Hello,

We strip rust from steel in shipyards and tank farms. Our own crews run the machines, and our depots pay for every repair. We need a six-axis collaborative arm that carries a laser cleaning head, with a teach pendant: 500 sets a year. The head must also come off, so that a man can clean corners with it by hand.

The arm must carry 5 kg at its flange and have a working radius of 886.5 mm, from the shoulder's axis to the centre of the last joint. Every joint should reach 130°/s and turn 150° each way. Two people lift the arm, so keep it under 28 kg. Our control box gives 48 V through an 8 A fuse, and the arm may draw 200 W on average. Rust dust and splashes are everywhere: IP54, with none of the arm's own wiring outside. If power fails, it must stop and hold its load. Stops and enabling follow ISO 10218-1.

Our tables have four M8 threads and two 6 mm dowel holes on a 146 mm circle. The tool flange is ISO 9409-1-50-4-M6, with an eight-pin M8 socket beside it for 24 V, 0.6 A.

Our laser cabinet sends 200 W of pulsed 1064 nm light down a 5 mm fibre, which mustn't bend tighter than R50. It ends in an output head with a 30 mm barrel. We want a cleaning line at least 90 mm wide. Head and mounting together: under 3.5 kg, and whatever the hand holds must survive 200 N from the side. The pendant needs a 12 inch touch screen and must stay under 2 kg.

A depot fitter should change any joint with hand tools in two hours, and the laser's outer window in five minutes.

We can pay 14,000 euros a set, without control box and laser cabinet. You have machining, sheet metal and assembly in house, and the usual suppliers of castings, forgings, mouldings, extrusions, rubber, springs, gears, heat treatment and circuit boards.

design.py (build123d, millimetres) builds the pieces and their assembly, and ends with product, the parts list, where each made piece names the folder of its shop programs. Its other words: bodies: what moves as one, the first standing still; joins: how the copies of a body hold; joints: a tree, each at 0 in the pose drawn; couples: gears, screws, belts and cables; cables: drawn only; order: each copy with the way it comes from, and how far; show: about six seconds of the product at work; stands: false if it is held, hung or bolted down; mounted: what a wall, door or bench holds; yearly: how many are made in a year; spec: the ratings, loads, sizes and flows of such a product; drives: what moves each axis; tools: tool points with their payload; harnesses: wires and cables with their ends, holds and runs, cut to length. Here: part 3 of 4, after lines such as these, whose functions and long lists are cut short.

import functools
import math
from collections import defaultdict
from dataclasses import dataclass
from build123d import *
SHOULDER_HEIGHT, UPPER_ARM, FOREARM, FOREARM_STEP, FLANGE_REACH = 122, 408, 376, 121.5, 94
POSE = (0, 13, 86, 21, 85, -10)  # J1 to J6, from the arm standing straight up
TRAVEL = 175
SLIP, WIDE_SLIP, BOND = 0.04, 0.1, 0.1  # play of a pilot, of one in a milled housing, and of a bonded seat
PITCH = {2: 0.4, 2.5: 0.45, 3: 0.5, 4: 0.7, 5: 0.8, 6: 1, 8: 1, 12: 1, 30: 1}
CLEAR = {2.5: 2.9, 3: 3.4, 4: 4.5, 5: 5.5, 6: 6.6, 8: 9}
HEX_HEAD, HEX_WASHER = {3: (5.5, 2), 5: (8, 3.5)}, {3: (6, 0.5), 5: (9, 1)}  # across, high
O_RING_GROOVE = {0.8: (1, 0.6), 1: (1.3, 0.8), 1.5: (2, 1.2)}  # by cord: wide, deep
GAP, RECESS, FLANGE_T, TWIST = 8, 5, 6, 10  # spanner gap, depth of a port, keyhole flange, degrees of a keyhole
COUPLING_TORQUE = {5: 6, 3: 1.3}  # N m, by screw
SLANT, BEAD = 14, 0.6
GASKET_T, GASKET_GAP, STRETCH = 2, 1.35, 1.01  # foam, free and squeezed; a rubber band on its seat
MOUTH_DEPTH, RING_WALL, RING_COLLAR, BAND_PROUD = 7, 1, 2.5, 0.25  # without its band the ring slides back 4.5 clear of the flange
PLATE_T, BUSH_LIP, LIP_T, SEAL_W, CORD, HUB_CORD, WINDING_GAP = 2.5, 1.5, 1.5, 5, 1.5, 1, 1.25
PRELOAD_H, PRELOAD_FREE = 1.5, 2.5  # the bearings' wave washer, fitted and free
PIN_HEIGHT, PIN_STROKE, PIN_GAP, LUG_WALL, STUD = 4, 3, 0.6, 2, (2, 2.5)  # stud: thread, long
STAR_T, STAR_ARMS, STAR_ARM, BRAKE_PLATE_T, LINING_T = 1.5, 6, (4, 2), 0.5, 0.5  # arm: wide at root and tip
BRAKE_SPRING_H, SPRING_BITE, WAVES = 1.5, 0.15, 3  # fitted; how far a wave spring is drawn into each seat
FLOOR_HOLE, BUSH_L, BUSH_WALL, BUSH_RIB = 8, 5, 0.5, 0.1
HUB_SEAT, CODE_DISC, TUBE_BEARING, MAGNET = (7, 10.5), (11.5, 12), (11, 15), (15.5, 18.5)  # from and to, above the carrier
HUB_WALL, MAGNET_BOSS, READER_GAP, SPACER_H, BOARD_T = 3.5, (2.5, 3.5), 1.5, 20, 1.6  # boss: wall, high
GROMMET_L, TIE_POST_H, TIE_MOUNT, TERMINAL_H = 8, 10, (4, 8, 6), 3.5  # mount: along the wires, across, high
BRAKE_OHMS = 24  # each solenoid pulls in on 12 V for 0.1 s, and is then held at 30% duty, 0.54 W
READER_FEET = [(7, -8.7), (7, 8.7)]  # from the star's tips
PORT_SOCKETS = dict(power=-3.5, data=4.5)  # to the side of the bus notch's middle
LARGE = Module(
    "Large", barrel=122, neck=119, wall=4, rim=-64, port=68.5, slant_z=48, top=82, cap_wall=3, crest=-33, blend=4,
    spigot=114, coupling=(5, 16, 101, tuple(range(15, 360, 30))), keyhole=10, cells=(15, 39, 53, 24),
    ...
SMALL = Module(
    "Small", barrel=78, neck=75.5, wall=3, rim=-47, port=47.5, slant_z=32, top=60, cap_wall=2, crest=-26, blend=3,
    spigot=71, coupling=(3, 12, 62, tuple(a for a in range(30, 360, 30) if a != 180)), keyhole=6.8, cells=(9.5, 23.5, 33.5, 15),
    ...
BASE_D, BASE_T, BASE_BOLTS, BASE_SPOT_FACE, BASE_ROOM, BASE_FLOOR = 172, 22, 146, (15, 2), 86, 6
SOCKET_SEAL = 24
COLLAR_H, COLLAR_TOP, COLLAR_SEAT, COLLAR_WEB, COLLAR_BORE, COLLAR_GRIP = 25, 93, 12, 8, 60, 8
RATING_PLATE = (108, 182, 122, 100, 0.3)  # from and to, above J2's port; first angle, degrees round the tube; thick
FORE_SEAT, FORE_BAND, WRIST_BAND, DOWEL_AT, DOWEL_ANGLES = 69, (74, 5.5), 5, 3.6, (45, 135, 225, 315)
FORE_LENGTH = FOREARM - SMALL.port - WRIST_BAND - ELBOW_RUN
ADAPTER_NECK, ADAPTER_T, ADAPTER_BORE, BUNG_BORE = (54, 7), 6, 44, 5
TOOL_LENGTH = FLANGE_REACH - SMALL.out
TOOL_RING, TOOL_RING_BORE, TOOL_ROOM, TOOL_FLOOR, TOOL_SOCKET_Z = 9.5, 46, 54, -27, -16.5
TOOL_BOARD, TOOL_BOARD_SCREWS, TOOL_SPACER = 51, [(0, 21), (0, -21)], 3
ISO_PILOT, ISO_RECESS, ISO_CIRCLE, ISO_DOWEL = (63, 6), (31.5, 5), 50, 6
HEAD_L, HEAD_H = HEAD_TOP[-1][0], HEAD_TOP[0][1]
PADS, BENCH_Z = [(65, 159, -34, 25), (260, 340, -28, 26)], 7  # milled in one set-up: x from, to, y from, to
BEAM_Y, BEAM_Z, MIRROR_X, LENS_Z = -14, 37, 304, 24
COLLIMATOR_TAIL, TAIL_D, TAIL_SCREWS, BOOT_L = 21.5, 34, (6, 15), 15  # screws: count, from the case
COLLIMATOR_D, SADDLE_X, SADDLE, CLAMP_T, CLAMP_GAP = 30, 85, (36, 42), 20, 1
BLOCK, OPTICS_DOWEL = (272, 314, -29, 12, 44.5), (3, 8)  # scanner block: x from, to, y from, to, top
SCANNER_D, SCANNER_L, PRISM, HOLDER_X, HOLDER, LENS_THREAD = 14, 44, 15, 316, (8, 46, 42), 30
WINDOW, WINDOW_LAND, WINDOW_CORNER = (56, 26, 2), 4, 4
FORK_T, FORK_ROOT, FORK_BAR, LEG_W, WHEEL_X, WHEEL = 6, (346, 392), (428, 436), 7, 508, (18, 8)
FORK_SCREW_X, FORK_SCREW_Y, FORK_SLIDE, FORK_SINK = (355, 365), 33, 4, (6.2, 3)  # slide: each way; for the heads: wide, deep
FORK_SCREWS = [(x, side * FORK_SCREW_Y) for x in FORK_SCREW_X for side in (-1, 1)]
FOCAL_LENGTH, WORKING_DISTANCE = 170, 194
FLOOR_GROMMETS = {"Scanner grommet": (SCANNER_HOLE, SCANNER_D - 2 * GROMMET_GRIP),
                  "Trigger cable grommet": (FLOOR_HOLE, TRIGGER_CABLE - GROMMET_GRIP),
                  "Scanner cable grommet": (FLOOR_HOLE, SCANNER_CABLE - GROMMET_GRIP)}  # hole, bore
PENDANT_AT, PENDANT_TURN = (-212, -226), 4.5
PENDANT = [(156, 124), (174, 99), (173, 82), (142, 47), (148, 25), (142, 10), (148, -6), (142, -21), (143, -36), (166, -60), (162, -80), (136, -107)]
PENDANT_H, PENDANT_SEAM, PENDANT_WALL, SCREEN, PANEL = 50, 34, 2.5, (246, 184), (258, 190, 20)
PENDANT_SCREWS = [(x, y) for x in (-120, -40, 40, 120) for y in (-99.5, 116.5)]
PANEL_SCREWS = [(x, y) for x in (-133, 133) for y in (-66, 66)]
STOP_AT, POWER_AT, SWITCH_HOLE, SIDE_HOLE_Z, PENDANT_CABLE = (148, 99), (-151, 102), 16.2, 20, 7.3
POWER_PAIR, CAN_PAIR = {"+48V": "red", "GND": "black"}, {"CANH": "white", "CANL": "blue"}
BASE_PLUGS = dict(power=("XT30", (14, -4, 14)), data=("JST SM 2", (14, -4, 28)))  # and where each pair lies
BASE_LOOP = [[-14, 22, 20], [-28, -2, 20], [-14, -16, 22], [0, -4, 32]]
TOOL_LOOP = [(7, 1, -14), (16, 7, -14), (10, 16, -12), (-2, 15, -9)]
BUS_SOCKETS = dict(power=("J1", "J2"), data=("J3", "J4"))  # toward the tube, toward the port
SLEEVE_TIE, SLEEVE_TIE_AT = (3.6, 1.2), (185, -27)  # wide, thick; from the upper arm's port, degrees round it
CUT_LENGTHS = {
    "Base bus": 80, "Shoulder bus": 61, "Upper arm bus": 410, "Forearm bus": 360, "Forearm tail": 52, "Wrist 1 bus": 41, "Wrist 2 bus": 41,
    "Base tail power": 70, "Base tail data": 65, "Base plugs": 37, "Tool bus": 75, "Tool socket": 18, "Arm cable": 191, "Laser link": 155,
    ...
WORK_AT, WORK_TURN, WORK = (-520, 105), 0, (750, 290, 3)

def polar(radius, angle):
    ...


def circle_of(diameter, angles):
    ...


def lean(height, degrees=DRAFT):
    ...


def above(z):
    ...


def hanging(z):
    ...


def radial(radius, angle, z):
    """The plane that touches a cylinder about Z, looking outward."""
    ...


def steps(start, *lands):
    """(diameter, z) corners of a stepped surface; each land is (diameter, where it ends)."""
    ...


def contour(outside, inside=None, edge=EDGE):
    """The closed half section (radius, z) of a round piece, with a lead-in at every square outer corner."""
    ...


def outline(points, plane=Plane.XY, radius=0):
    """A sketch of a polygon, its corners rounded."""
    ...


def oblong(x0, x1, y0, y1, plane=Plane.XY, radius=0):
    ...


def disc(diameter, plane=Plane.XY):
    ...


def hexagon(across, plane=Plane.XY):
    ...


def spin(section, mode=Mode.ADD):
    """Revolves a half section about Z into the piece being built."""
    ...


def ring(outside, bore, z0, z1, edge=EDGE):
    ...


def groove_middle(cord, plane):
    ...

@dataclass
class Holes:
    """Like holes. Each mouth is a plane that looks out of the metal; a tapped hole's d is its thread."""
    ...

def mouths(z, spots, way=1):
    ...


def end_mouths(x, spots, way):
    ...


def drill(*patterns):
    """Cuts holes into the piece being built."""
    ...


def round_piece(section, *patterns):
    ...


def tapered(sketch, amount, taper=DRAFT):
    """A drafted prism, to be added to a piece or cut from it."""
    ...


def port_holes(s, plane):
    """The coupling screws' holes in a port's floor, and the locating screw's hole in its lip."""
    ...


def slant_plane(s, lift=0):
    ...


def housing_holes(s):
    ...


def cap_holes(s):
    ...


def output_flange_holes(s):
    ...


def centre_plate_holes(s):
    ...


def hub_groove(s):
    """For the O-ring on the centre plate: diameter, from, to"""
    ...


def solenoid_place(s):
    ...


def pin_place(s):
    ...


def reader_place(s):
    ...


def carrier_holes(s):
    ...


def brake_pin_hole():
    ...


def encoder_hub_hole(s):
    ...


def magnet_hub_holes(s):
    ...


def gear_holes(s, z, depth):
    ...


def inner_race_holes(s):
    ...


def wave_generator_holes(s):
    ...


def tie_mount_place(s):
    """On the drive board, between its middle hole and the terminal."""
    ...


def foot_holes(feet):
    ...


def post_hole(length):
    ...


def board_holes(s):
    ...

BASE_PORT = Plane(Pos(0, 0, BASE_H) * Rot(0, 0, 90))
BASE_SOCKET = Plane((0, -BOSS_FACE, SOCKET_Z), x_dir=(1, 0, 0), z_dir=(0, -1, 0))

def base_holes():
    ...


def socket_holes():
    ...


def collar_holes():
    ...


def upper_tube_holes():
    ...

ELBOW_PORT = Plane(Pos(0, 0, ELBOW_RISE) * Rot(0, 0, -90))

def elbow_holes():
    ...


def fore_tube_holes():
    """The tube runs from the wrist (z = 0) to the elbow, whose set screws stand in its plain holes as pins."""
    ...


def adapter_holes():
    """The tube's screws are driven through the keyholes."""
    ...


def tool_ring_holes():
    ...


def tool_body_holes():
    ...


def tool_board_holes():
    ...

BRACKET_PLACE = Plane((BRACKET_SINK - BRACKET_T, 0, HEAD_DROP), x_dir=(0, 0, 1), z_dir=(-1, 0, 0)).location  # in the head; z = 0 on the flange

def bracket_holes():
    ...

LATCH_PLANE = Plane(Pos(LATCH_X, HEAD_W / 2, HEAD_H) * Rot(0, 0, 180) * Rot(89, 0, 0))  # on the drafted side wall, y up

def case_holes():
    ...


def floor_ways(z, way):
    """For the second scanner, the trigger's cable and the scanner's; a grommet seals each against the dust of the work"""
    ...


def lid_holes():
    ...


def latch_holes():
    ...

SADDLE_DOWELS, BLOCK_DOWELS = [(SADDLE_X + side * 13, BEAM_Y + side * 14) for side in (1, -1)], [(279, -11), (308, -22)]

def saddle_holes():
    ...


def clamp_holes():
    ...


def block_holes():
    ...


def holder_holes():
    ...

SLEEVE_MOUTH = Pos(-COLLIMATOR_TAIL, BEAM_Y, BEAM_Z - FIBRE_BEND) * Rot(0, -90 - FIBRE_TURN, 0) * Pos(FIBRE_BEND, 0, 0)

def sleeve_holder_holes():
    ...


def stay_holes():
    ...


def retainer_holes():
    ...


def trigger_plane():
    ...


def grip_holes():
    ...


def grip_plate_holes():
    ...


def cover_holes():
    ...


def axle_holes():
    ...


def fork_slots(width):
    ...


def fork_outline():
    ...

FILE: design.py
def make_fork():
    """With its wheels on the work the beam is in focus at a tilt of 30 degrees; its slots set that from 24 to 35."""
    with BuildPart() as fork:
        extrude(fork_outline(), -FORK_T)
        for width, depth in (FORK_SINK, (CLEAR[3], FORK_T)):
            extrude(fork_slots(width), depth, mode=Mode.SUBTRACT)
        drill(axle_holes())
    return fork.part


def wheel_section():
    across, wide = WHEEL
    return contour(steps(0.2, (8, 1), (across, wide - 0.2)), steps(0.2, (4.1, wide - 0.2)), 0.8)


def make_wheel():
    return round_piece(wheel_section())


def make_axle():
    """Shoulder screw 4 x 8, M3."""
    with BuildPart() as axle:
        spin(contour(steps(-6, (3, 0), (4, WHEEL[1]), (7, WHEEL[1] + 3)), edge=0.2))
        extrude(hexagon(2.5, above(WHEEL[1] + 3)), -2, mode=Mode.SUBTRACT)
    return axle.part


# ======== Teach pendant
PENDANT_DRAFT, BOSS_D, WELL_W, WELL_FLOOR = 2, 7, 9, 3
PANEL_Z = PENDANT_H - PENDANT_WALL


def pendant_outline():
    return outline([*PENDANT, *((-x, y) for x, y in PENDANT[::-1])], radius=10)


def pendant_tub(way, height, wall=0):
    """A drafted tub that stands up or hangs down from the seam; with a wall, the room in it."""
    seam = Plane((0, 0, PENDANT_SEAM), x_dir=(way, 0, 0), z_dir=(0, 0, way))
    with BuildPart() as tub:
        with BuildSketch(seam):
            add(pendant_outline())
            if wall:
                offset(amount=-wall)
        extrude(amount=height - wall, taper=PENDANT_DRAFT)
        fillet(tub.edges().group_by(Axis.Z)[-1 if way > 0 else 0], 4 - wall)
    return tub.part


def pendant_side(corner):
    """The middle of the rear shell's drafted wall between that corner of the outline and the next."""
    a, b = (Vector(*p, PENDANT_SEAM) for p in PENDANT[corner:corner + 2])
    upright = Plane((a + b) / 2, x_dir=a - b, z_dir=(a - b).cross(Vector(0, 0, 1)))
    return Plane(upright.location * Rot(PENDANT_DRAFT, 0, 0) * Pos(0, SIDE_HOLE_Z - PENDANT_SEAM))


def side_holes():
    return Holes("enabling switch and gland", [pendant_side(2), pendant_side(10)], SWITCH_HOLE, PENDANT_WALL + 0.5, through=True)


def screw_boss(spot, z):
    """Hangs from the front shell's face down to z, cored for a tapping screw"""
    high = PANEL_Z + 1 - z
    return Pos(*spot, z) * round_piece([(1.2, 0), (BOSS_D / 2 - 0.5, 0), (BOSS_D / 2 - 0.5 + lean(high, 1), high), (0, high), (0, high - 1),
                                        (1.1, high - 1)])


def make_pendant_front():
    with BuildPart() as front:
        add(pendant_tub(1, PENDANT_H - PENDANT_SEAM))
        add(pendant_tub(1, PENDANT_H - PENDANT_SEAM, PENDANT_WALL), mode=Mode.SUBTRACT)
        split(bisect_by=above(PENDANT_SEAM + GASKET_GAP))  # the screw bosses reach on to the rear shell, and set the gasket's squeeze
        add([screw_boss(spot, PENDANT_SEAM) for spot in PENDANT_SCREWS] + [screw_boss(spot, PANEL_Z - GASKET_GAP - 9) for spot in PANEL_SCREWS])
        x, y = (size / 2 + lean(PENDANT_WALL, 30) for size in SCREEN)
        extrude(oblong(-x, x, -y, y, hanging(PENDANT_H), 3), PENDANT_WALL, taper=30, mode=Mode.SUBTRACT)
        drill(Holes("switches", mouths(PENDANT_H, [STOP_AT, POWER_AT]), SWITCH_HOLE, PENDANT_WALL, through=True))
    return front.part


def make_pendant_gasket():
    """Lies on the rear shell's rim."""
    with BuildPart() as gasket:
        with BuildSketch():
            add(pendant_outline())
        extrude(amount=GASKET_T)
        with BuildSketch():
            add(pendant_outline())
            offset(amount=-PENDANT_WALL)
        extrude(amount=GASKET_T, mode=Mode.SUBTRACT)
    return gasket.part


def make_screen_gasket():
    """Lies between the front shell and the edge of the glass."""
    (width, height, _), (x, y) = PANEL, SCREEN
    with BuildPart() as gasket:
        extrude(oblong(-width / 2, width / 2, -height / 2, height / 2, radius=2), GASKET_T)
        extrude(oblong(-x / 2, x / 2, -y / 2, y / 2, radius=2), GASKET_T, mode=Mode.SUBTRACT)
    return gasket.part


def pendant_wells(width, top):
    """Notches in the long sides, up which the screws go."""
    with BuildSketch(above(-1)) as slot:
        with Locations((0, 10)):
            SlotCenterToCenter(20, width, rotation=90)
    well = tapered(slot.sketch, top + 1, PENDANT_DRAFT)
    return [Pos(x, y) * Rot(0, 0, 180 * (y < 0)) * well for x, y in PENDANT_SCREWS]


@functools.cache
def pendant_room():
    with BuildPart() as room:
        add(pendant_tub(-1, PENDANT_SEAM, PENDANT_WALL))
        add(pendant_wells(WELL_W + 4, PENDANT_SEAM + 1), mode=Mode.SUBTRACT)
    return room.part


def pendant_screw_holes():
    return Holes("shell screws", mouths(PENDANT_SEAM - WELL_FLOOR, PENDANT_SCREWS, -1), 3.2, WELL_FLOOR, through=True)


def pendant_moulding():
    with BuildPart() as back:
        add(pendant_tub(-1, PENDANT_SEAM))
        add(pendant_room(), mode=Mode.SUBTRACT)
        add(pendant_wells(WELL_W, PENDANT_SEAM - WELL_FLOOR), mode=Mode.SUBTRACT)
        drill(pendant_screw_holes())
    return back.part


def make_pendant_back():
    with BuildPart() as back:
        add(pendant_moulding())
        drill(side_holes())
    return back.part


def panel_holes():
    return Holes("panel screws", mouths(-10.5, PANEL_SCREWS, -1), 3.2, 1.5, through=True)


def make_panel():
    """12.1 inch open-frame touch computer, its glass at z = 0."""
    width, height, thick = PANEL
    with BuildPart() as panel:
        extrude(oblong(-width / 2, width / 2, -height / 2, height / 2, radius=2), -10.5)
        extrude(oblong(-80, 80, -55, 55, radius=3), -thick)
        for x, y in PANEL_SCREWS:
            extrude(oblong(x - 6, x + 6, y - 5, y + 5, above(-10.5), 2), 1.5)
        drill(panel_holes())
    return panel.part


def make_stop_switch():
    """Contact block, 16 mm bush and yellow collar."""
    return round_piece(contour([*steps(-24, (15, -10), (16, 0), (40, 1.5)), (22, 4), (22, 9)]))


def make_stop_knob():
    with BuildPart() as knob:
        spin([(0, 9), (10, 9), (10, 12), (15, 13), (14, 26), (9, 27), (8, 26), (0, 26)])
        fillet(knob.edges().filter_by(GeomType.CIRCLE).sort_by(SortBy.RADIUS)[-2], 2)
    return knob.part


def make_power_button():
    return round_piece(contour(steps(-20, (15, -10), (16, 0), (18, 1.5), (12, 2.2))))


def make_enabling_switch():
    return round_piece(contour(steps(-18, (15, -9), (16, 0), (19, 3), (17, 15)), edge=1.5))


def make_pendant_gland():
    """Hexagon, ringed nut, tapered shell with its locking screw, and cable clamp."""
    with BuildPart() as gland:
        spin(contour([*steps(-9, (16, 0), (20, 7), (24, 20)), (22, 20), (15, 44), *steps(44, (13, 48), (15, 54)), (11, 56)],
                     steps(-9, (PENDANT_CABLE + 0.2, 56))))
        extrude(hexagon(22), 5)
        for z in range(10, 19, 2):
            spin(ring(25, 23.2, z - 0.4, z + 0.4, 0), Mode.SUBTRACT)
        seat = radial(10.5, 90, 24)
        extrude(disc(3, seat.offset(1)), -1.8, mode=Mode.SUBTRACT)
        extrude(hexagon(1.5, seat), -2, mode=Mode.SUBTRACT)
    return gland.part


def make_panel_nut():
    with BuildPart() as nut:
        extrude(hexagon(19), 3)
        extrude(disc(16), 3, mode=Mode.SUBTRACT)
    return nut.part


def make_work_plate():
    length, width, thick = WORK
    with BuildPart() as plate:
        extrude(oblong(-length / 2, length / 2, -width / 2, width / 2, radius=2), thick)
    return plate.part


# ======== Where everything stands
PLACES, BODIES, JOINS, JOINTS, COUPLES, DRIVES, PARTS = defaultdict(list), {"base": []}, [], [], [], [], {}
UP, DOWN = (0, 0, 1), (0, 0, -1)


def point(frame, *local):
    return [round(v, 3) for v in (frame * Pos(*local)).position]


def way(frame, *local):
    return [round(v, 6) for v in (frame * Pos(*local)).position - frame.position]


def put(piece, body, *places):
    """Places copies of a piece on a body, and gives their names."""
    names = [f"{piece}-{len(PLACES[piece]) + k + 1}" for k in range(len(places))]
    PLACES[piece] += places
    BODIES.setdefault(body, []).extend(names)
    return names


def step(names, frame, comes, travel=60, **more):
    return {"put": names, "from": way(frame, *comes), "travel": travel, **more}


def fit(piece, body, place, comes=UP, travel=60, **joins):
    """The step that puts one copy in; joins are named as kind=the other copy."""
    names = put(piece, body, place)
    JOINS.extend([names[0], other, kind] for kind, other in joins.items())
    return step(names, place, comes, travel)


def last(piece):
    return f"{piece}-{len(PLACES[piece])}"


def screws(piece, body, frame, seats, travel=40):
    """The steps that drive screws: one for each way that they come from."""
    by_way = defaultdict(list)
    for seat in seats:
        by_way[tuple(way(frame * seat, *UP))] += put(piece, body, frame * seat)
    return [{"put": names, "from": list(comes), "travel": travel} for comes, names in by_way.items()]


def twisted_on(group, port, comes):
    """The screws' heads pass the keyholes, and a small turn locks them."""
    return step(["@" + group], port, comes, 80, turn={"at": point(port, 0, 0, 0), "axis": way(port, *UP), "angle": -TWIST * comes[2]})


def coupling_screws(s, body, port):
    """They are run in, and left half a turn loose until the flange has been twisted under their heads."""
    screw, length, circle, angles = s.coupling
    return screws(f"Hexagon screw M{screw}x{length}", body, port, [Pos(x, y, FLANGE_T - RECESS) for x, y in circle_of(circle, angles)])


def locating_screw(s, body, port):
    return screws("Socket screw M2.5x6", body, port, port_holes(s, Plane.XY)[1].seats(), 15)

def coupled(group, s, body, port, comes, band):
    """The steps that shut a coupling. The band is still off and the sliding ring pushed back into the housing, so a thin open-jaw torque
    wrench reaches every head; their washers then bear on the keyholes' edges with 220 or 160 MPa. Only then is the ring drawn out,
    and the band stretched open, passed over the arm's free end and let into its gap. band is its piece, body and place."""
    screw, length, _, angles = s.coupling
    heads = [name for name in BODIES[body] if name.startswith(f"Hexagon screw M{screw}x{length}")][-len(angles):]
    tighten = {"screws": heads, "newton_metres": COUPLING_TORQUE[screw], "with": "open-jaw torque wrench, 3 thick, through the open gap"}
    return [twisted_on(group, port, comes), {**locating_screw(s, body, port)[0], "then_tighten": tighten}, {"put": put(*band), "in_place": "opened"}]


def output_band(number):
    s, body, output = (PARTS[number][key] for key in ("s", "turning", "output"))
    return f"{s.name} band", body, output * Pos(0, 0, RING_COLLAR - s.out)


def module(number, s, housing, output, fixed, turning):
    """Places one joint module, lists its joints and its drive, and gives the group that builds it."""
    name, size, rotor = f"J{number}", s.name, f"rotor {number}"
    at, gear_screw = lambda z: housing * Pos(0, 0, z), s.gear_screws[0]
    own = lambda piece: last(f"{size} {piece}")
    reach = s.top - s.face

    def part(piece, body, place=housing, comes=UP, **joins):
        return fit(f"{size} {piece}", body, place, comes, reach, **joins)

    def bearing(z):
        rings = put(f"{size} bearing inner ring", rotor, at(z)) + put(f"{size} bearing outer ring", fixed, at(z))
        JOINS.append([rings[0], own("motor shaft"), "press"])
        return step(rings, housing, UP, reach)

    def built(what, steps, comes=UP, frame=housing, travel=reach):
        return [{"group": f"{name} {what}", "steps": steps}, step([f"@{name} {what}"], frame, comes, travel)]

    def lined_plate(side, place):
        return built(f"{side} brake plate", [part("brake plate", rotor, place),
                                             part("brake lining", rotor, place * Pos(0, 0, BRAKE_PLATE_T), glue=own("brake plate"))])

    carrier_screws, posts, spacers, _, _, lead_hole, *tie_posts = carrier_holes(s)
    solenoid, reader, pin = housing * solenoid_place(s), housing * reader_place(s), housing * pin_place(s)
    brake = "Large brake" if s is LARGE else "Brake"
    puller = put(f"{brake} solenoid", fixed, solenoid) + put(f"{brake} plunger", f"brake pin {number}", pin)
    catch = [step(puller, housing, UP), part("brake pin", f"brake pin {number}", pin, DOWN)]
    carrier = [part("carrier", fixed), *built("catch", catch, UP, pin, 30),
               *screws("Socket screw M2.5x6", fixed, solenoid, foot_holes(s.solenoid_feet).seats()),
               part("lead bush", fixed, housing * lead_hole.seats()[0], press=own("carrier"))]
    order = [part("housing", fixed), part("stator", fixed, comes=DOWN, glue=own("housing")), *built("carrier", carrier),
             *screws(f"Socket screw M{s.carrier[2]}x{4 * s.carrier[2]}", fixed, housing, carrier_screws.seats()),
             part("preload washer", fixed, at(s.deck - LIP_T - PRELOAD_H), DOWN)]
    shaft = [part("motor shaft", rotor), part("rotor", rotor, glue=own("motor shaft"))]
    flange = [part("front flange", fixed), bearing(s.front_bearing), part("bore clip", fixed, at(s.bearing_back), snap=own("front flange")),
              part("O-ring", fixed, housing * groove_middle(CORD, hanging(s.front_z)))]
    # The flange is pressed on by its bearing's inner ring, through the seal's empty seat.
    shaft += [bearing(s.rear_bearing), *built("front flange", flange, DOWN),
              part("circlip", rotor, at(s.front_bearing - s.clip[1]), DOWN, snap=own("motor shaft")),
              part("lip seal", fixed, at(s.front_z), DOWN, press=own("front flange")),
              part("wave generator", rotor, comes=DOWN), part("inner seal", rotor, at(s.cam[0]), DOWN, press=own("wave generator")),
              *screws("Set screw M3x5", rotor, housing, [radial(s.flats / 2 + 5, a, s.cam[2] - 3.5).location for a in (0, 180)], 15)]
    gear = (put(f"{size} flexspline", fixed, housing) + put(f"{size} roller bearing outer ring", fixed, housing)
            + put(f"{size} roller bearing inner ring", turning, output) + put(f"{size} circular spline", turning, output))
    # The gear's teeth and rollers aren't drawn
    output_flange = [part("output flange", turning, output),
                     part("spline O-ring", turning, output * groove_middle(s.spline_seal[1], above(s.spline_z)))]
    order += [*built("shaft", shaft, DOWN), step(gear, housing, DOWN),
              *screws(f"Socket screw M{gear_screw}x{s.gear_screws[1]}", fixed, housing, gear_holes(s, s.race_z + 1, 1).seats()),
              part("sliding ring", turning, output * Pos(0, 0, -s.out), DOWN), *built("output flange", output_flange, DOWN),
              *screws(f"Socket screw M{gear_screw}x{s.spline_screws[0]}", turning, output, output_flange_holes(s)[0].seats())]
    tube = [part("centre plate", turning, output), part("wire tube", turning, output, glue=own("centre plate")),
            part("hub O-ring", turning, output * Pos(0, 0, sum(hub_groove(s)[1:]) / 2))]
    order += [*built("wire tube", tube, DOWN), *screws("Countersunk screw M2.5x8", turning, output, centre_plate_holes(s).seats()),
              part("brake spacer", rotor), part("brake spring", rotor, at(s.spring_z)), *lined_plate("lower", at(s.spring_z + BRAKE_SPRING_H)),
              part("brake disc", f"brake disc {number}", at(s.star_z)), *lined_plate("upper", housing * hanging(s.clip_z).location),
              part("circlip", rotor, at(s.clip_z), snap=own("motor shaft")),
              fit("Encoder reader", fixed, reader), *screws("Socket screw M2.5x6", fixed, reader, foot_holes(READER_FEET).seats())]
    deck, tube_seat = at(s.deck), at(s.deck + TUBE_BEARING[0])
    rings = put(f"{size} tube bearing outer ring", rotor, tube_seat) + put(f"{size} tube bearing inner ring", turning, tube_seat)
    motor_encoder = [part("encoder hub", rotor, deck), part("motor encoder ring", rotor, deck, glue=own("encoder hub")), step(rings, housing, UP)]
    JOINS.append([rings[0], own("encoder hub"), "press"])
    output_encoder = [part("magnet hub", turning, deck), part("output encoder ring", turning, deck, DOWN, glue=own("magnet hub"))]
    on_flat = encoder_hub_hole(s).mouths[0].offset(4 - HUB_WALL - (s.journal - s.flats) / 2).location
    board = [part("drive board", fixed, at(s.board_z)), fit("Tie mount", fixed, at(s.board_z) * tie_mount_place(s), glue=own("drive board"))]
    order += [*built("motor encoder", motor_encoder), *screws("Set screw M2x4", rotor, deck, [on_flat], 6),
              *built("output encoder", output_encoder), *screws("Set screw M2x2.5", turning, deck, magnet_hub_holes(s).seats(), 6),
              part("wire bush", turning, output * Pos(0, 0, s.tube_span[1]), press=own("wire tube")),
              *screws("Tie post", fixed, housing, [hole.seats()[0] for hole in tie_posts]),
              *screws("Board spacer", fixed, housing, spacers.seats()), *screws(f"{size} cap post", fixed, housing, posts.seats()),
              *board, *screws("Pan screw M3x6", fixed, at(s.board_z), board_holes(s).seats())]
    # The bus is now threaded through the empty wire tube, plugs and all, and the slit grommet is laid round it.
    order.append(fit(f"{size} wire grommet", turning, output * hanging(s.face).location, travel=15, press=own("wire tube")))

    inward = number <= 2  # J1 and J2 stand on their outputs
    axis = dict(at=point(housing, 0, 0, s.race_z), axis=way(housing, *(UP if inward else DOWN)))
    on, moves = (turning, fixed) if inward else (fixed, turning)
    JOINTS.append(dict(name=name, type="hinge", on=on, moves=moves, range=[-TRAVEL - POSE[number - 1], TRAVEL - POSE[number - 1]], **axis))
    JOINTS.append(dict(name=f"{name} motor", type="hinge", on=fixed, moves=rotor, at=point(housing, 0, 0, s.motor_z), axis=way(housing, *DOWN)))
    JOINTS.append(dict(name=f"{name} brake", type="slide", on=fixed, moves=f"brake pin {number}", at=point(pin, 0, 0, -s.pin[1] / 2),
                       axis=way(pin, *DOWN), range=[0, PIN_STROKE], holds_by=puller))
    # Two linings at a friction of 0.35 slip at 1.65 N m (large) or 0.31 N m (small): 200 or 31 N m at the joint, under the gear's peak.
    JOINTS.append(dict(name=f"{name} brake slip", type="hinge", on=rotor, moves=f"brake disc {number}",
                       at=point(housing, 0, 0, s.star_z + STAR_T / 2),
                       axis=way(housing, *UP), holds_by=[own("brake lining"), own("brake disc")]))
    COUPLES.append(dict(follows=f"{name} motor", drive=name, ratio=s.ratio, between=[own("wave generator"), own("circular spline")], unit=True))
    DRIVES.append(dict(joint=name, by=[own("stator"), own("rotor")], brake=True, **dict(zip(("rated", "peak", "speed"), s.rating))))
    PARTS[number] = dict(s=s, frame=housing, output=output, body=fixed, turning=turning, board=own("drive board"), stator=own("stator"),
                         solenoid=puller[0], reader=last("Encoder reader"), wired=last("Pan screw M3x6"),
                         grommet=own("wire grommet"), mount=last("Tie mount"), post=last("Tie post"))
    return {"group": name, "steps": order}


def cap_steps(number):
    s, frame, body = (PARTS[number][key] for key in ("s", "frame", "body"))
    return [fit(f"{s.name} cap gasket", body, frame * slant_plane(s, (GASKET_GAP - GASKET_T) / 2).location,
                (math.sin(math.radians(SLANT)), 0, math.cos(math.radians(SLANT)))),
            fit(f"{s.name} cap", body, frame), *screws("Socket screw M3x8", body, frame, cap_holes(s).seats(), 20)]


def port_of(s, housing):
    return housing * s.port_plane.location


def carried_by(output):
    """The wrist housing whose port is coupled to that output."""
    return output * (SMALL.port_plane.location * Pos(0, 0, SMALL.out)).inverse()


OUTPUT_1 = BASE_PORT.location * Pos(0, 0, LARGE.out)
HOUSING_1 = OUTPUT_1 * Rot(0, 0, POSE[0])
OUTPUT_2 = port_of(LARGE, HOUSING_1) * Pos(0, 0, LARGE.out)
HOUSING_2 = OUTPUT_2 * Rot(0, 0, POSE[1])
HOUSING_3 = HOUSING_2 * Pos(UPPER_ARM, 0, 0) * Rot(0, 0, 180)
ELBOW = HOUSING_3 * Rot(0, 0, 180 - POSE[2]) * Pos(0, 0, -FOREARM_STEP)
OUTPUT_3 = ELBOW * ELBOW_PORT.location * Pos(0, 0, LARGE.out)
HOUSING_4 = ELBOW * Pos(FOREARM, 0, 0) * Rot(0, 180, 0)
OUTPUT_4 = HOUSING_4 * Rot(0, 0, -POSE[3])
HOUSING_5 = carried_by(OUTPUT_4)
OUTPUT_5 = HOUSING_5 * Rot(0, 0, -POSE[4])
HOUSING_6 = carried_by(OUTPUT_5)
OUTPUT_6 = HOUSING_6 * Rot(0, 0, 180 - POSE[5])
TOOL = OUTPUT_6 * Pos(0, 0, -SMALL.out)
FLANGE = TOOL * Pos(0, 0, -TOOL_LENGTH)
HEAD = FLANGE * BRACKET_PLACE.inverse()
SLEEVE = HEAD * SLEEVE_MOUTH
PENDANT_PLACE = Pos(*PENDANT_AT) * Rot(0, 0, PENDANT_TURN)
SLEEVE_TIE_PLACE = port_of(LARGE, HOUSING_2) * Pos(0, 0, SLEEVE_TIE_AT[0]) * Rot(0, 0, SLEEVE_TIE_AT[1])
PORTS = [BASE_PORT.location, *(port_of(LARGE, h) for h in (HOUSING_1, HOUSING_2, HOUSING_3)),
         *(port_of(SMALL, h) for h in (HOUSING_4, HOUSING_5, HOUSING_6))]


def lower_arm_steps():
    socket = BASE_SOCKET.location
    order = [fit("Base", "base", Location()), fit("Socket O-ring", "base", groove_middle(CORD, BASE_SOCKET)), fit("Base socket", "base", socket),
             *screws("Socket screw M3x8", "base", socket, socket_holes().seats()),
             *screws("Table screw", "base", Location(), base_holes()[0].seats()), *coupling_screws(LARGE, "base", PORTS[0]),
             module(1, LARGE, HOUSING_1, OUTPUT_1, "shoulder", "base"), *coupled("J1", LARGE, "base", PORTS[0], UP, output_band(1)),
             *coupling_screws(LARGE, "shoulder", PORTS[1]),
             module(2, LARGE, HOUSING_2, OUTPUT_2, "upper arm", "shoulder"), *coupled("J2", LARGE, "shoulder", PORTS[1], UP, output_band(2))]
    port_screws, tube_screws, _ = collar_holes()
    tube = [fit("Upper arm tube", "upper arm", PORTS[2] * Pos(0, 0, COLLAR_SEAT))]
    for port in PORTS[2:4]:
        tube += [fit("Collar", "upper arm", port, DOWN, glue="Upper arm tube-1"),
                 *screws("Socket screw M5x20", "upper arm", port, tube_screws.seats())]

    def collar_screws(port):
        """They come in pairs from the side, and go down along the tube."""
        seats = port_screws.seats()
        return [*({"put": put("Socket screw M5x16", "upper arm", *(port * seat for seat in seats[2 * k:2 * k + 2])),
                   "path": [way(port, 0, 0, 40), way(port, *polar(60, 90 * k), 0)]} for k in range(4)), *locating_screw(LARGE, "upper arm", port)]

    return [*order, {"group": "upper arm", "steps": tube}, step(["@upper arm"], PORTS[2], UP), *collar_screws(PORTS[2]),
            module(3, LARGE, HOUSING_3, OUTPUT_3, "upper arm", "forearm"), step(["@J3"], PORTS[3], DOWN), *collar_screws(PORTS[3])]


def forearm_steps():
    tube, port = PORTS[4] * Pos(0, 0, WRIST_BAND), ELBOW * ELBOW_PORT.location
    order = [fit("Forearm tube", "forearm", tube), fit("Wrist adapter", "forearm", PORTS[4], DOWN, glue="Forearm tube-1"),
             *screws("Socket screw M3x12", "forearm", PORTS[4], adapter_holes()[0].seats()),
             fit("Elbow", "forearm", ELBOW, (-1, 0, 0), glue="Forearm tube-1"),
             *screws("Set screw M3x8", "forearm", tube, [seat * Pos(0, 0, -0.2) for seat in fore_tube_holes()[1].seats()], 15),
             fit("Elbow band", "forearm", tube * Pos(0, 0, FORE_LENGTH - FORE_BAND[1]), DOWN, FORE_LENGTH + 20),
             *coupling_screws(LARGE, "forearm", port)]
    # J3's bus is drawn through the open forearm as that is offered up, and the slit bung is then laid round it.
    return [{"group": "forearm", "steps": order}, *coupled("forearm", LARGE, "forearm", port, DOWN, output_band(3)),
            fit("Forearm bung", "forearm", PORTS[4], DOWN, press="Wrist adapter-1")]


def wrist_steps():
    order, links = [], ("forearm", "wrist 1", "wrist 2", "tool")
    for number, housing, output, fixed, turning in zip((4, 5, 6), (HOUSING_4, HOUSING_5, HOUSING_6), (OUTPUT_4, OUTPUT_5, OUTPUT_6), links,
                                                       links[1:]):
        group = module(number, SMALL, housing, output, fixed, turning)
        group["steps"] += coupling_screws(SMALL, fixed, PORTS[number])
        band = ("Wrist band", fixed, PORTS[number]) if number == 4 else output_band(number - 1)
        order += [group, *coupled(f"J{number}", SMALL, fixed, PORTS[number], DOWN, band)]
    socket, board = TOOL * tool_body_holes()[-1].seats()[0], TOOL * Pos(0, 0, TOOL_FLOOR + TOOL_SPACER)
    tool = [fit("Tool body", "tool", TOOL), *screws("Tool board spacer", "tool", TOOL, [Pos(x, y, TOOL_FLOOR) for x, y in TOOL_BOARD_SCREWS]),
            fit("Tool board", "tool", board), *screws("Socket screw M2.5x10", "tool", board, tool_board_holes().seats()),
            fit("Tool socket", "tool", socket), fit("Tool socket cap", "tool", socket * Pos(0, 0, 2)),
            fit("Tool ring", "tool", TOOL), *screws("Countersunk screw M2.5x10", "tool", TOOL, tool_ring_holes()[0].seats()),
            *coupling_screws(SMALL, "tool", TOOL)]
    return [*order, {"group": "tool end", "steps": tool}, *coupled("tool end", SMALL, "tool", TOOL, DOWN, output_band(6))]


def along_beam(x, y, z, sense=1):
    return HEAD * end_mouths(x, [(y, z)], sense)[0].location


FIRST_SCANNER = along_beam(MIRROR_X, BEAM_Y, LENS_Z) * Rot(0, 0, 45)
SECOND_SCANNER = HEAD * Pos(MIRROR_X, 0, LENS_Z) * Rot(0, 0, -45)


def head_steps():
    def dowelled(piece, spots):
        return [fit(piece, "tool", HEAD),
                *(fit("Optics dowel", "tool", HEAD * Pos(*spot, BENCH_Z - OPTICS_DOWEL[1] / 2), DOWN, press=last(piece)) for spot in spots)]

    holes, (case_screws, _, grip_screws) = case_holes(), grip_plate_holes()
    scanners = [*dowelled("Scanner block", BLOCK_DOWELS), fit("Scanner", "tool", FIRST_SCANNER, DOWN), fit("Scanner", "tool", SECOND_SCANNER, DOWN),
                fit("Folding prism", "tool", HEAD * Pos(MIRROR_X, BEAM_Y, BEAM_Z), glue="Scanner block-1"),
                *screws("Set screw M3x5", "tool", HEAD, [h.mouths[0].offset(5.5 - h.depth - SLIP / 2).location for h in block_holes()["jig"]], 15)]
    optics = dict(saddle=dowelled("Collimator saddle", SADDLE_DOWELS), scanners=scanners,
                  lens=[fit("Lens holder", "tool", HEAD), fit("Field lens", "tool", along_beam(HOLDER_X + HOLDER[0], 0, LENS_Z))])
    # The O-ring gets a film of optics-safe PFPE grease and is slid up the barrel first, so that the shoulder pushes it evenly through the lead-in.
    collimator = [fit("Collimator", "tool", along_beam(0, BEAM_Y, BEAM_Z, -1)),
                  fit("Collimator O-ring", "tool", along_beam(O_RING_GROOVE[CORD][0] / 2, BEAM_Y, BEAM_Z, -1), DOWN, 130)]
    grip = [fit("Grip", "tool", HEAD), fit("Trigger", "tool", HEAD * trigger_plane().location, travel=20), fit("Grip plate", "tool", HEAD),
            *screws("Countersunk screw M4x16", "tool", HEAD, grip_screws.seats())]
    fork = [fit("Wheel fork", "tool", HEAD)]
    for side, seat in zip(("right", "left"), axle_holes().seats()):
        fork += [fit("Guide wheel", f"{side} wheel", HEAD * seat), fit("Wheel axle", "tool", HEAD * seat)]
        JOINTS.append(dict(name=f"{side} wheel", type="hinge", on="tool", moves=f"{side} wheel", at=point(HEAD * seat, 0, 0, WHEEL[1] / 2),
                           axis=way(HEAD * seat, *UP)))
    nose, latch = along_beam(HEAD_L, 0, LENS_Z), HEAD * LATCH_PLANE.location
    head = [fit("Head case", "tool", HEAD),
            *(one for name, steps in optics.items() for one in ({"group": name, "steps": steps}, step([f"@{name}"], HEAD, UP, 100))),
            *screws("Countersunk screw M4x16", "tool", HEAD, holes["floor"][0].seats()),
            {"group": "grip", "steps": grip}, step(["@grip"], HEAD, DOWN), *screws("Socket screw M4x10", "tool", HEAD, case_screws.seats()),
            fit("Scanner grommet", "tool", HEAD * floor_ways(0, -1)[0].seats()[0], press="Head case-1"),
            {"group": "collimator", "steps": collimator}, step(["@collimator"], HEAD, (-1, 0, 0), 130),
            fit("Fibre boot", "tool", along_beam(-COLLIMATOR_TAIL, BEAM_Y, BEAM_Z, -1)),
            fit("Collimator clamp", "tool", HEAD, clamp="Collimator-1"), *screws("Socket screw M3x25", "tool", HEAD, clamp_holes().seats()),
            *(fit(f"{level} gland", "tool", HEAD * seat, travel=40) for level, seat in zip(("Upper", "Lower"), holes["back"][1].seats())),
            *(fit(f"{cable} cable grommet", "tool", HEAD * seat, travel=12, press="Head case-1")
              for cable, seat in zip(("Trigger", "Scanner"), floor_ways(BENCH_Z, 1)[1].seats())),
            fit("Scanner cover", "tool", HEAD, DOWN), *screws("Socket screw M3x8", "tool", HEAD, cover_holes().seats()),
            fit("Sleeve stay", "tool", HEAD, DOWN), *screws("Socket screw M4x12", "tool", HEAD, stay_holes()[0].seats()),
            fit("Sleeve holder", "tool", SLEEVE, (0, 1, 0)), *screws("Socket screw M4x10", "tool", SLEEVE, sleeve_holder_holes().seats()),
            fit("Window gasket", "tool", nose * Pos(0, 0, -WINDOW[2] - (GASKET_GAP + GASKET_T) / 2)),
            fit("Protective window", "tool", nose * Pos(0, 0, -WINDOW[2])),
            fit("Window retainer", "tool", nose), *screws("Socket screw M3x8", "tool", nose, retainer_holes().seats()),
            {"group": "fork", "steps": fork}, step(["@fork"], HEAD, DOWN),
            *screws("Socket screw M3x8", "tool", HEAD, [mouth.location for mouth in mouths(FORK_SINK[1] - FORK_T, FORK_SCREWS, -1)]),
            {"group": "lid", "steps": [fit("Head lid", "tool", HEAD), fit("Lid seal", "tool", HEAD, glue="Head lid-1")]},
            step(["@lid"], HEAD, UP), *screws("Pan screw M3x8", "tool", HEAD, lid_holes().seats()),
            fit("Lid latch", "tool", latch), *screws("Socket screw M2.5x6", "tool", latch, latch_holes().seats())]
    flange_screws, _, head_screws, _ = bracket_holes()
    return [fit("Dowel", "tool", FLANGE * Pos(ISO_CIRCLE / 2, 0, -6), DOWN, press="Tool body-1"),
            {"group": "head",
             "steps": [*head, fit("Head bracket", "tool", FLANGE), *screws("Socket screw M5x18", "tool", FLANGE, head_screws.seats())]},
            step(["@head"], FLANGE, DOWN),
            *screws("Socket screw M6x14", "tool", FLANGE, flange_screws.seats())]


PANEL_PLACE = PENDANT_PLACE * Pos(0, 0, PANEL_Z - GASKET_GAP)
STOP_PLACE, POWER_PLACE = (PENDANT_PLACE * Pos(*spot, PENDANT_H) for spot in (STOP_AT, POWER_AT))
ENABLE_PLACE, GLAND_PLACE = (PENDANT_PLACE * seat for seat in side_holes().seats())


def pendant_steps():
    def panel_mounted(piece, place):
        return [fit(piece, "base", place, travel=40), fit("Panel nut", "base", place * Pos(0, 0, -PENDANT_WALL - 3), DOWN, 25)]

    front = [fit("Pendant front shell", "base", PENDANT_PLACE),
             fit("Screen gasket", "base", PENDANT_PLACE * Pos(0, 0, PANEL_Z - GASKET_T), DOWN, glue="Pendant front shell-1"),
             fit("Touch computer", "base", PANEL_PLACE, DOWN),
             *screws("Tapping screw", "base", PANEL_PLACE, panel_holes().seats()),
             *panel_mounted("Stop switch", STOP_PLACE), fit("Stop knob", "base", STOP_PLACE), *panel_mounted("Power button", POWER_PLACE)]
    pendant = [fit("Pendant rear shell", "base", PENDANT_PLACE),
               fit("Pendant gasket", "base", PENDANT_PLACE * Pos(0, 0, PENDANT_SEAM), glue="Pendant rear shell-1"),
               *panel_mounted("Enabling switch", ENABLE_PLACE),
               *panel_mounted("Pendant gland", GLAND_PLACE),
               {"group": "pendant front", "steps": front}, step(["@pendant front"], PENDANT_PLACE, UP),
               *screws("Tapping screw", "base", PENDANT_PLACE, pendant_screw_holes().seats(), 45)]
    return [{"group": "pendant", "steps": pendant}, step(["@pendant"], PENDANT_PLACE, UP),
            fit("Rusty plate", "base", Pos(*WORK_AT) * Rot(0, 0, WORK_TURN), (-1, 0, 0))]


ORDER = [*lower_arm_steps(), *forearm_steps(), *wrist_steps(), *(one for number in PARTS for one in cap_steps(number)), *head_steps(),
         fit("Rating plate", "upper arm", PORTS[2], (*polar(1, RATING_PLATE[2] + RATING_PLATE[3] / 2), 0), 20, glue="Upper arm tube-1"),
         {"put": fit("Sleeve tie", "upper arm", SLEEVE_TIE_PLACE, tie="Upper arm tube-1")["put"], "in_place": "tied"},
         fit("Base plug", "base", BASE_SOCKET.offset(7).location), *pendant_steps()]


def copies(piece, shape):
    return [place * shape for place in PLACES[piece]]


# ======== What each piece is
ORANGE, BLACK, GREY = "#f08a1c paint", "black anodised", "#c9c5c0 paint"
BAR, CAST = "aluminium 6061-T6", "aluminium A356"
STANDARDS = {"Socket": "ISO4762", "Countersunk": "ISO10642", "Set": "ISO4026", "Pan": "ISO7045"}


def thread(d, z0, z1, male=True, pitch=None):
    return {"male": male, "d": d, "pitch": pitch or PITCH[d], "from": [0, 0, z0], "to": [0, 0, z1]}


def tapped(*patterns):
    return [{"male": False, "d": h.d, "pitch": PITCH[h.d], "from": point(seat, 0, 0, 0), "to": point(mouth.location, 0, 0, -h.depth)}
            for h in patterns if h.tapped for mouth, seat in zip(h.mouths, h.seats())]


def made(material, finish, *patterns, **more):
    return {"material": material, "finish": finish, **({"threads": tapped(*patterns)} if patterns else {}), **more}


def bought(name, finish, material, grams=None, **more):
    return {"bought": name, "finish": finish, "material": material, **({"grams": grams} if grams else {}), **more}


def module_pieces(s, gear_size, motor, grams):
    gear = f"strain wave reducer, hat type with sealed crossed roller bearing, size {gear_size}, {s.ratio}:1"
    motor = f"frameless servo motor {s.stator[0]} mm, 48 V, 3100 rpm, {motor}"
    thin_bearing = "ball bearing {}-ZZ, {}x{}x{}".format(*s.tube_bearing)
    steel = lambda name, key=None, **more: bought(name, "steel", "steel", grams.get(key), **more)
    spring = lambda name: bought(name, "blackened steel", "spring steel", flexible=True)
    pieces = {
        "housing": made(CAST, ORANGE, *housing_holes(s)),
        "cap": made("PC-ABS V0", "black plastic"),
        "cap gasket": made("foam", "black rubber"),
        "output flange": made("aluminium 7075-T6", BLACK, *output_flange_holes(s)),
        "centre plate": made(BAR, "aluminium"),
        "wire tube": made("stainless steel 420", "steel"),
        "sliding ring": made("acetal (POM)", "black plastic"),
        "band": made("rubber NBR", "black rubber"),
        "front flange": made(BAR, "aluminium"),
        "carrier": made(BAR, "aluminium", *carrier_holes(s)),
        "motor shaft": made("steel C45", "steel"),
        "brake spacer": made("brass C360", "brass"),
        "brake disc": made("spring steel", "steel"),
        "brake plate": made("spring steel", "steel"),
        "brake pin": made("case-hardening steel 16MnCr5", "steel", brake_pin_hole()),
        "encoder hub": made("aluminium 7075-T6", "aluminium", encoder_hub_hole(s)),
        "magnet hub": made("brass C360", "brass", magnet_hub_holes(s)),
        "drive board": made("FR4", "green plastic"),
        "flexspline": steel(gear, "flexspline"),
        "circular spline": steel(gear, "spline"),
        "wave generator": steel(gear, "cam", threads=tapped(wave_generator_holes(s))),
        "roller bearing outer ring": steel(gear, "outer"),
        "roller bearing inner ring": steel(gear, "inner", threads=tapped(inner_race_holes(s))),
        "stator": bought(motor, "copper", "steel", grams["stator"]),
        "rotor": steel(motor, "rotor"),
        "bearing inner ring": {"bought": f"BEARING {s.bearing[0]}"},
        "bearing outer ring": {"bought": f"BEARING {s.bearing[0]}"},
        "tube bearing inner ring": steel(thin_bearing),
        "tube bearing outer ring": steel(thin_bearing),
        "lip seal": bought(f"shaft lip seal {s.journal}x{s.seal}x{SEAL_W}", "black rubber", "rubber NBR"),
        "inner seal": bought(f"shaft lip seal {s.tube}x{s.stub}x{s.inner_seal}", "black rubber", "rubber NBR"),
        "O-ring": o_ring(s.o_ring, CORD),
        "spline O-ring": o_ring(*s.spline_seal),
        "hub O-ring": o_ring(*s.hub_seal),
        "preload washer": spring(f"wave spring washer for a {s.bearing[2]} mm bearing, free height {PRELOAD_FREE}, {s.preload[2]} N at {PRELOAD_H}"),
        "brake spring": spring(f"nested wave spring for a {s.journal} mm shaft, free height {s.spring[1]}, {s.spring[2]} N at {BRAKE_SPRING_H}"),
        "brake lining": bought(f"clutch lining ring {s.journal + 0.5}x{s.star[1]}x{LINING_T}, organic, friction 0.35", "#5a4a3a plastic", "bakelite"),
        "circlip": spring(f"circlip DIN 471 {s.journal}x{s.clip[1]}"),
        "bore clip": spring(f"circlip DIN 472 {s.bearing[2]}x{s.bore_clip[1]}"),
        "motor encoder ring": bought(f"reflective optical code disc {s.star[0] + 6} mm", "steel", "stainless steel 304"),
        "output encoder ring": steel(f"encoder ring magnet {s.magnet[0]}x{s.tube + 2}x{MAGNET[1] - MAGNET[0]:g}, N42SH, magnetised across"),
        "wire bush": bush(s.tube - 2),
        "wire grommet": bought(f"slit rubber cable grommet for a {s.tube - 2} mm hole, bore {s.bundle}", "black rubber", "rubber NBR"),
        "lead bush": bush(s.lead_hole, s.deck - s.rear_bearing),
        "cap post": standoff(s.posts[1]),
    }
    return {f"{s.name} {name}": piece for name, piece in pieces.items()}


def o_ring(bore, cord):
    return {"bought": f"ORING {bore}x{cord}"}


def coupling_screw(s):
    d, length = s.coupling[:2]
    return {f"Hexagon screw M{d}x{length}": bought(f"hexagon screw M{d}x{length} with a captive hardened washer, ISO 10644, class 10.9", "zinc steel",
                                                   "steel", threads=[thread(d, 0, HEX_WASHER[d][1] - length)])}


def standoff(length):
    return bought(f"hexagon standoff M3x{length}, male-female", "nickel", "brass", threads=[thread(3, 0, -5), *tapped(post_hole(length))])


def bush(hole, length=BUSH_L):
    return bought(f"ribbed nylon wire bush for a hole {hole}x{length:g}", "white plastic", "PA6")


def switch(name, finish, grams, neck):
    return bought(name, finish, "PA6", grams, threads=[thread(16, 0, -neck, pitch=1)])


def solenoid_pieces(s, name, spring, grams):
    size = "{}x{}x{}".format(*s.solenoid)
    unit = f"open-frame pull solenoid {size}, 12 V, held at 0.54 W, {BRAKE_OHMS} ohm, with M2 stud and return spring of {spring}"
    return {f"{name} solenoid": bought(unit, "zinc steel", "steel", grams[0]),
            f"{name} plunger": bought(unit, "steel", "steel", grams[1], threads=[thread(STUD[0], 0, -STUD[1])])}


COLLIMATOR = "fibre laser output head with isolator, 200 W 1064 nm"
STOP = "emergency stop switch 16 mm, two NC contacts, 24 V 1 A"
PIECES = {
    **module_pieces(LARGE, 25, "1.4 N m, 9 A", dict(flexspline=150, spline=185, cam=190, outer=480, inner=420, stator=720, rotor=270)),
    **module_pieces(SMALL, 14, "0.2 N m, 1.6 A", dict(flexspline=50, spline=42, cam=50, outer=165, inner=100, stator=165, rotor=46)),
    **solenoid_pieces(LARGE, "Large brake", "0.2 to 0.3 N", (24, 2.5)),
    **solenoid_pieces(SMALL, "Brake", "0.07 to 0.1 N", (8, 1)),
    "Encoder reader": bought("reflective optical encoder readhead, 3.3 V 30 mA, ABZ", "black plastic", "PA6", 3),
    "Board spacer": standoff(SPACER_H),
    "Tie post": standoff(TIE_POST_H),
    "Tie mount": bought("miniature cable tie mount", "white plastic", "PA6"),
    "Socket O-ring": o_ring(SOCKET_SEAL, CORD),
    "Base": made(CAST, "black paint", *base_holes()),
    "Base socket": bought("M23 flange receptacle, 6 pins, 28 A", "nickel", "brass", 55, threads=[thread(23, 7, 18, pitch=1)]),
    "Base plug": bought("M23 cable plug, 6 pins, 28 A", "nickel", "brass", 95, threads=[thread(23, 0, 11, False, 1)]),
    "Collar": made(BAR, BLACK, *collar_holes()),
    "Upper arm tube": made("aluminium 6063-T6", ORANGE, *upper_tube_holes()),
    "Sleeve tie": bought("cable tie 370x3.6", "white plastic", "PA6", flexible=True),
    "Elbow": made(CAST, ORANGE, *elbow_holes()),
    "Forearm tube": made("aluminium 6063-T6", ORANGE, *fore_tube_holes()),
    "Wrist adapter": made(BAR, BLACK, *adapter_holes()),
    "Forearm bung": bought(f"slit sponge rubber cable bung for a {ADAPTER_BORE} mm bore", "black rubber", "rubber NBR", 6),
    "Elbow band": made("rubber NBR", "black rubber"),
    "Wrist band": made("rubber NBR", "black rubber"),
    "Tool ring": made(BAR, BLACK, *tool_ring_holes()),
    "Tool body": made(BAR, BLACK, *tool_body_holes()),
    "Tool board": made("FR4", "green plastic"),
    "Tool board spacer": bought("nylon spacer 5x2.7x3", "white plastic", "PA6"),
    "Tool socket": bought("M8 panel socket, 8 pins, with leads", "nickel", "brass", 6, threads=[thread(8, 0, -8), thread(8, 2, 9)]),
    "Tool socket cap": bought("knurled M8 dust cap", "nickel", "brass", 4, threads=[thread(8, 0, 8, False)]),
    "Dowel": {"bought": "ISO2338 6x12"},
    "Head bracket": made(BAR, "aluminium", *bracket_holes()),
    "Head case": made(CAST, GREY, *(h for side in case_holes().values() for h in side)),
    "Head lid": made("aluminium 5052-H32", GREY),
    "Lid seal": bought("self-adhesive silicone foam strip 3x3", "#b9b5b0 plastic", "foam"),
    "Lid latch": bought("miniature toggle latch", "steel", "stainless steel 304", 6),
    "Optics dowel": {"bought": "ISO2338 {}x{}".format(*OPTICS_DOWEL)},
    "Collimator saddle": made(BAR, "aluminium", *saddle_holes()),
    "Collimator clamp": made(BAR, "aluminium"),
    "Scanner block": made(BAR, BLACK, *(h for side in block_holes().values() for h in side)),
    "Lens holder": made(BAR, BLACK, *holder_holes()),
    "Collimator": bought(COLLIMATOR, "nickel", "aluminium", 320),
    "Fibre boot": bought(COLLIMATOR, "black plastic", "PA6", 15),
    "Scanner": bought("galvanometer scanner 14 mm with mirror, 15 V 0.5 A", "blackened steel", "steel", 35),
    "Folding prism": bought(f"right-angle mirror {PRISM} mm, 1064 nm", "clear", "glass"),
    "Field lens": bought(f"f-theta field lens, f {FOCAL_LENGTH}, working distance {WORKING_DISTANCE}, M30x1", "black plastic", "aluminium", 55,
                         threads=[thread(LENS_THREAD, 0, -8)]),
    "Protective window": bought("coated silica window 56x26x2", "clear", "glass"),
    "Window gasket": made("foam", "black rubber"),
    "Window retainer": made("aluminium 5052-H32", "aluminium"),
    **{name: bought(f"{'slit ' * ('cable' in name)}rubber sealing grommet for a {hole} mm hole, bore {bore:g}", "black rubber", "rubber NBR")
       for name, (hole, bore) in FLOOR_GROMMETS.items()},
    "Collimator O-ring": o_ring(COLLIMATOR_D, CORD),
    "Sleeve stay": made("stainless steel 304", "steel", *stay_holes()),
    "Sleeve holder": bought("hinged conduit holder, size 25, with a swivel ring and a strain relief insert", "black plastic", "PA6", 14),
    # The 15 mm that go into the table aren't drawn
    "Table screw": bought("socket screw M8 into the table, class 8.8", "steel", "steel",
                          threads=[thread(8, -7, BASE_SPOT_FACE[1] - BASE_T, pitch=1.25)]),
    "Rating plate": bought("self-adhesive aluminium rating plate 77x74", "aluminium", "aluminium"),
    "Upper gland": bought("short cable gland M12x1 with a two-hole seal, for 3 to 4 mm", "black plastic", "PA6", 4, threads=[thread(12, 0, -7)]),
    "Lower gland": bought("short cable gland M12x1 for 2 to 3.5 mm", "black plastic", "PA6", 4, threads=[thread(12, 0, -7)]),
    "Grip": made("ABS", GREY, *grip_holes()),
    "Grip plate": made("aluminium 5052-H32", GREY),
    "Trigger": bought("guarded push button M12x1, one NO and one NC contact, 24 V 0.1 A", "steel", "stainless steel 304", 7,
                      threads=[thread(12, 0, -8)]),
    "Scanner cover": made("ABS", GREY),
    "Wheel fork": made("aluminium 7075-T6", "aluminium", axle_holes()),
    "Guide wheel": made("brass C360", "brass"),
    "Wheel axle": bought("shoulder screw 4x8, M3", "steel", "stainless steel 304", threads=[thread(3, 0, -6)]),
    "Pendant front shell": made("PC-ABS", "#33353b plastic"),
    "Pendant rear shell": made("PC-ABS", "#d9601c plastic"),
    "Pendant gasket": made("foam", "black rubber"),
    "Screen gasket": made("foam", "black rubber"),
    "Touch computer": bought("12.1 inch open-frame touch computer, 24 V 15 W", "#d4d2f2 plastic", "glass", 950),
    "Stop switch": switch(STOP, "#f0cf1c plastic", 18, 10),
    "Stop knob": bought(STOP, "#d8283c plastic", "PA6", 8),
    "Power button": switch("lit push button 16 mm, 24 V 0.1 A", "#7fc4f5 plastic", 14, 10),
    "Enabling switch": switch("three-position enabling switch 16 mm, two channels, 24 V 1 A", "black plastic", 14, 9),
    "Pendant gland": bought("cable gland M16x1 with bend relief", "nickel", "brass", 60, threads=[thread(16, 0, -9, pitch=1)]),
    "Panel nut": bought("panel nut M16x1", "nickel", "brass", threads=[thread(16, 0, 3, False, 1)]),
    "Tapping screw": {"bought": "TAPPING 2.9x9.5"},
    "Rusty plate": bought("rusty steel plate, the work", "#6b4038 paint", "steel", prop=True),

    **{name: {"bought": f"{STANDARDS[name.split()[0]]} {name.split()[-1]}"} for name in PLACES
       if " screw M" in name and name.split()[0] in STANDARDS},
    **coupling_screw(LARGE), **coupling_screw(SMALL),
}
for piece_name, entry in PIECES.items():
    if "bought" not in entry:
        entry["folder"] = piece_name.lower().replace(" ", "_")


# ======== Wiring
def cut(run):
    return CUT_LENGTHS.get(run, 0)


def harness(name, start, via, end, after=None, cover=None, **more):
    """One run between two ends, a and b."""
    run = ["a", cut(name), *via, "b"]
    return {"name": name, "ends": {"a": start, "b": end}, "runs": [{"via": run, "cover": cover} if cover else run],
            **({"after": after} if after else {}), **more}


def wires(size, amps, colours):
    return [[net, f"a.{pin}", f"b.{pin}", f"{size} {colour} silicone", amps] for pin, (net, colour) in enumerate(colours.items(), 1)]


def cores(amps, colours, first=1):
    return [[net, str(pin + 1), str(pin + first), colour, amps] for pin, (net, colour) in enumerate(colours.items())]


def end_on(copy, frame, at, out, by="lead", row=(0, 1, 0), **more):
    return {"on": copy, "by": by, "at": point(frame, *at), "out": way(frame, *out), "row": way(frame, *row), **more}


def open_end(at, out, **more):
    """The cable goes on to a cabinet, and gets its plug after it has been threaded."""
    return {"by": "open", "at": list(at), "out": list(out), "fitted_in_place": True, **more}


def twisted(*run):
    """Each pair in this run is twisted by itself, the CAN pair with a lay of 15 mm, and the pairs lie loosely round each other."""
    return {"via": list(run), "cover": "twisted"}


def shut_by(copy, place):
    """The hold of a slit or hinged piece, which is closed round the wires after they have been laid; they run along its z."""
    return {"by": copy, "after": copy, "at": point(place, 0, 0, 0), "along": way(place, *UP)}


def bus_sockets(number, side, port, **more):
    return {f"{side} {pair}": {"board": PARTS[number]["board"], "ref": refs[port], **more} for pair, refs in BUS_SOCKETS.items()}


def tube_side(number, side):
    """The wires are tied on the board and gripped in the output's grommet, so the joint twists only the length in the wire tube.
    Gives ends, holds, runs, and the way on from the last hold."""
    s, frame = PARTS[number]["s"], PARTS[number]["frame"]
    mount = frame * Pos(0, 0, s.board_z + TERMINAL_H) * tie_mount_place(s)
    ends, tie, grommet = bus_sockets(number, side, 0), f"{side} tie", f"{side} grommet"
    ends[f"{side} power"]["out"] = way(mount, -1, 0, 0)
    holds = {tie: {"tie": PARTS[number]["mount"], "at": point(mount, 0, 0, 0), "along": way(mount, 1, 0, 0)},
             grommet: shut_by(PARTS[number]["grommet"], frame * Pos(0, 0, s.face + 2))}
    runs = [[f"{side} power", cut(f"J{number} tube power"), tie],
            twisted(f"{side} data", cut(f"J{number} tube data"), point(mount, 6, 7, 2), tie),
            twisted(tie, cut(f"J{number} tube"), *(point(frame, 0, 0, z) for z in (s.board_z - 4, s.motor_z, s.race_z)), grommet)]
    return ends, holds, runs, [grommet]


def port_side(number, side, after):
    """The wires go down the carrier's notch, and leave by the port's window. In a large joint they are tied to a post there;
    those of a small one are gripped just outside its port."""
    s, frame, fork = PARTS[number]["s"], PARTS[number]["frame"], f"{side} fork"
    gap = (s.stator[0] + 2 * s.wall + s.room) / 4
    holds = {fork: {**({"tie": PARTS[number]["post"]} if s is LARGE else {}),
                    "at": point(frame, s.tie_post + 6, 0, s.deck + TIE_POST_H - 3), "along": way(frame, *UP)}}
    branch = lambda pair: [f"{side} {pair}", cut(f"J{number} port {pair}"), point(frame, s.board / 2 - 1, 0.7 * PORT_SOCKETS[pair], s.board_z), fork]
    window = [point(frame, *spot) for spot in ((gap, 0, s.carrier[0] - 3), (gap + 1, 0, 7))]
    return bus_sockets(number, side, 1, after=after), holds, [branch("power"), twisted(*branch("data"))], [fork, *window]


def base_plugs(side, sense, other):
    """One half of the two plug pairs that lie in the base."""
    return {f"{side} {pair}": {"by": plug, "mates": f"{other} {pair}", "at": list(at), "out": [0, sense, 0], "row": [1, 0, 0], "after": "@J1"}
            for pair, (plug, at) in BASE_PLUGS.items()}


def base_side():
    """A loop in the base lets the plugs be joined while J1 is held above it."""
    ends = base_plugs("a", 1, "Base tail.b")
    holds = {"a fork": {"at": BASE_LOOP[0], "along": [-1, -1, 0]}}
    return ends, holds, [twisted(f"a {pair}", cut("Base plugs"), "a fork") for pair in BASE_PLUGS], ["a fork", *BASE_LOOP[1:]]


def tool_side():
    """A loop over the tool board lets its plugs be pushed home while the tool end is held clear of J6."""
    ends = {f"b {pair}": {"board": "Tool board-1", "ref": refs[0]} for pair, refs in BUS_SOCKETS.items()}
    loop = lambda side: [point(TOOL, x, side * y, z) for x, y, z in TOOL_LOOP]
    return ends, {}, [twisted("a grommet", cut("Tool bus"), *loop(side), f"b {pair}") for pair, side in (("power", 1), ("data", -1))], []


def bus_wires(size, amps, starts=(("a power", 1), ("a data", 1)), fused=False):
    """starts names the first end of the power pair and of the CAN pair, each with its first pin."""
    pairs = ("power", POWER_PAIR, size, amps), ("data", CAN_PAIR, "AWG26", 0.05)
    named = lambda net: f"{net}>{SMALL.port_net}" if fused and net == "+48V" else net
    return [[named(net), f"{start}.{first + k}", f"b {pair}.{k + 1}", f"{gauge} {colour} silicone", load]
            for (pair, colours, gauge, load), (start, first) in zip(pairs, starts) for k, (net, colour) in enumerate(colours.items())]


def base_tail():
    """Soldered to the socket before that is screwed on; its plugs pass the socket's hole."""
    socket = end_on("Base socket-1", BASE_SOCKET.location, (0, 0, -10), DOWN, "solder", (1, 0, 0), pitch=4)
    return {"name": "Base tail", "after": "Base socket-1", "ends": {"a": socket, **base_plugs("b", -1, "Base bus.a")},
            "runs": [twisted("a", cut(f"Base tail {pair}"), f"b {pair}") for pair in BASE_PLUGS],
            "wires": bus_wires("AWG16", 8, (("a", 1), ("a", 3)))}
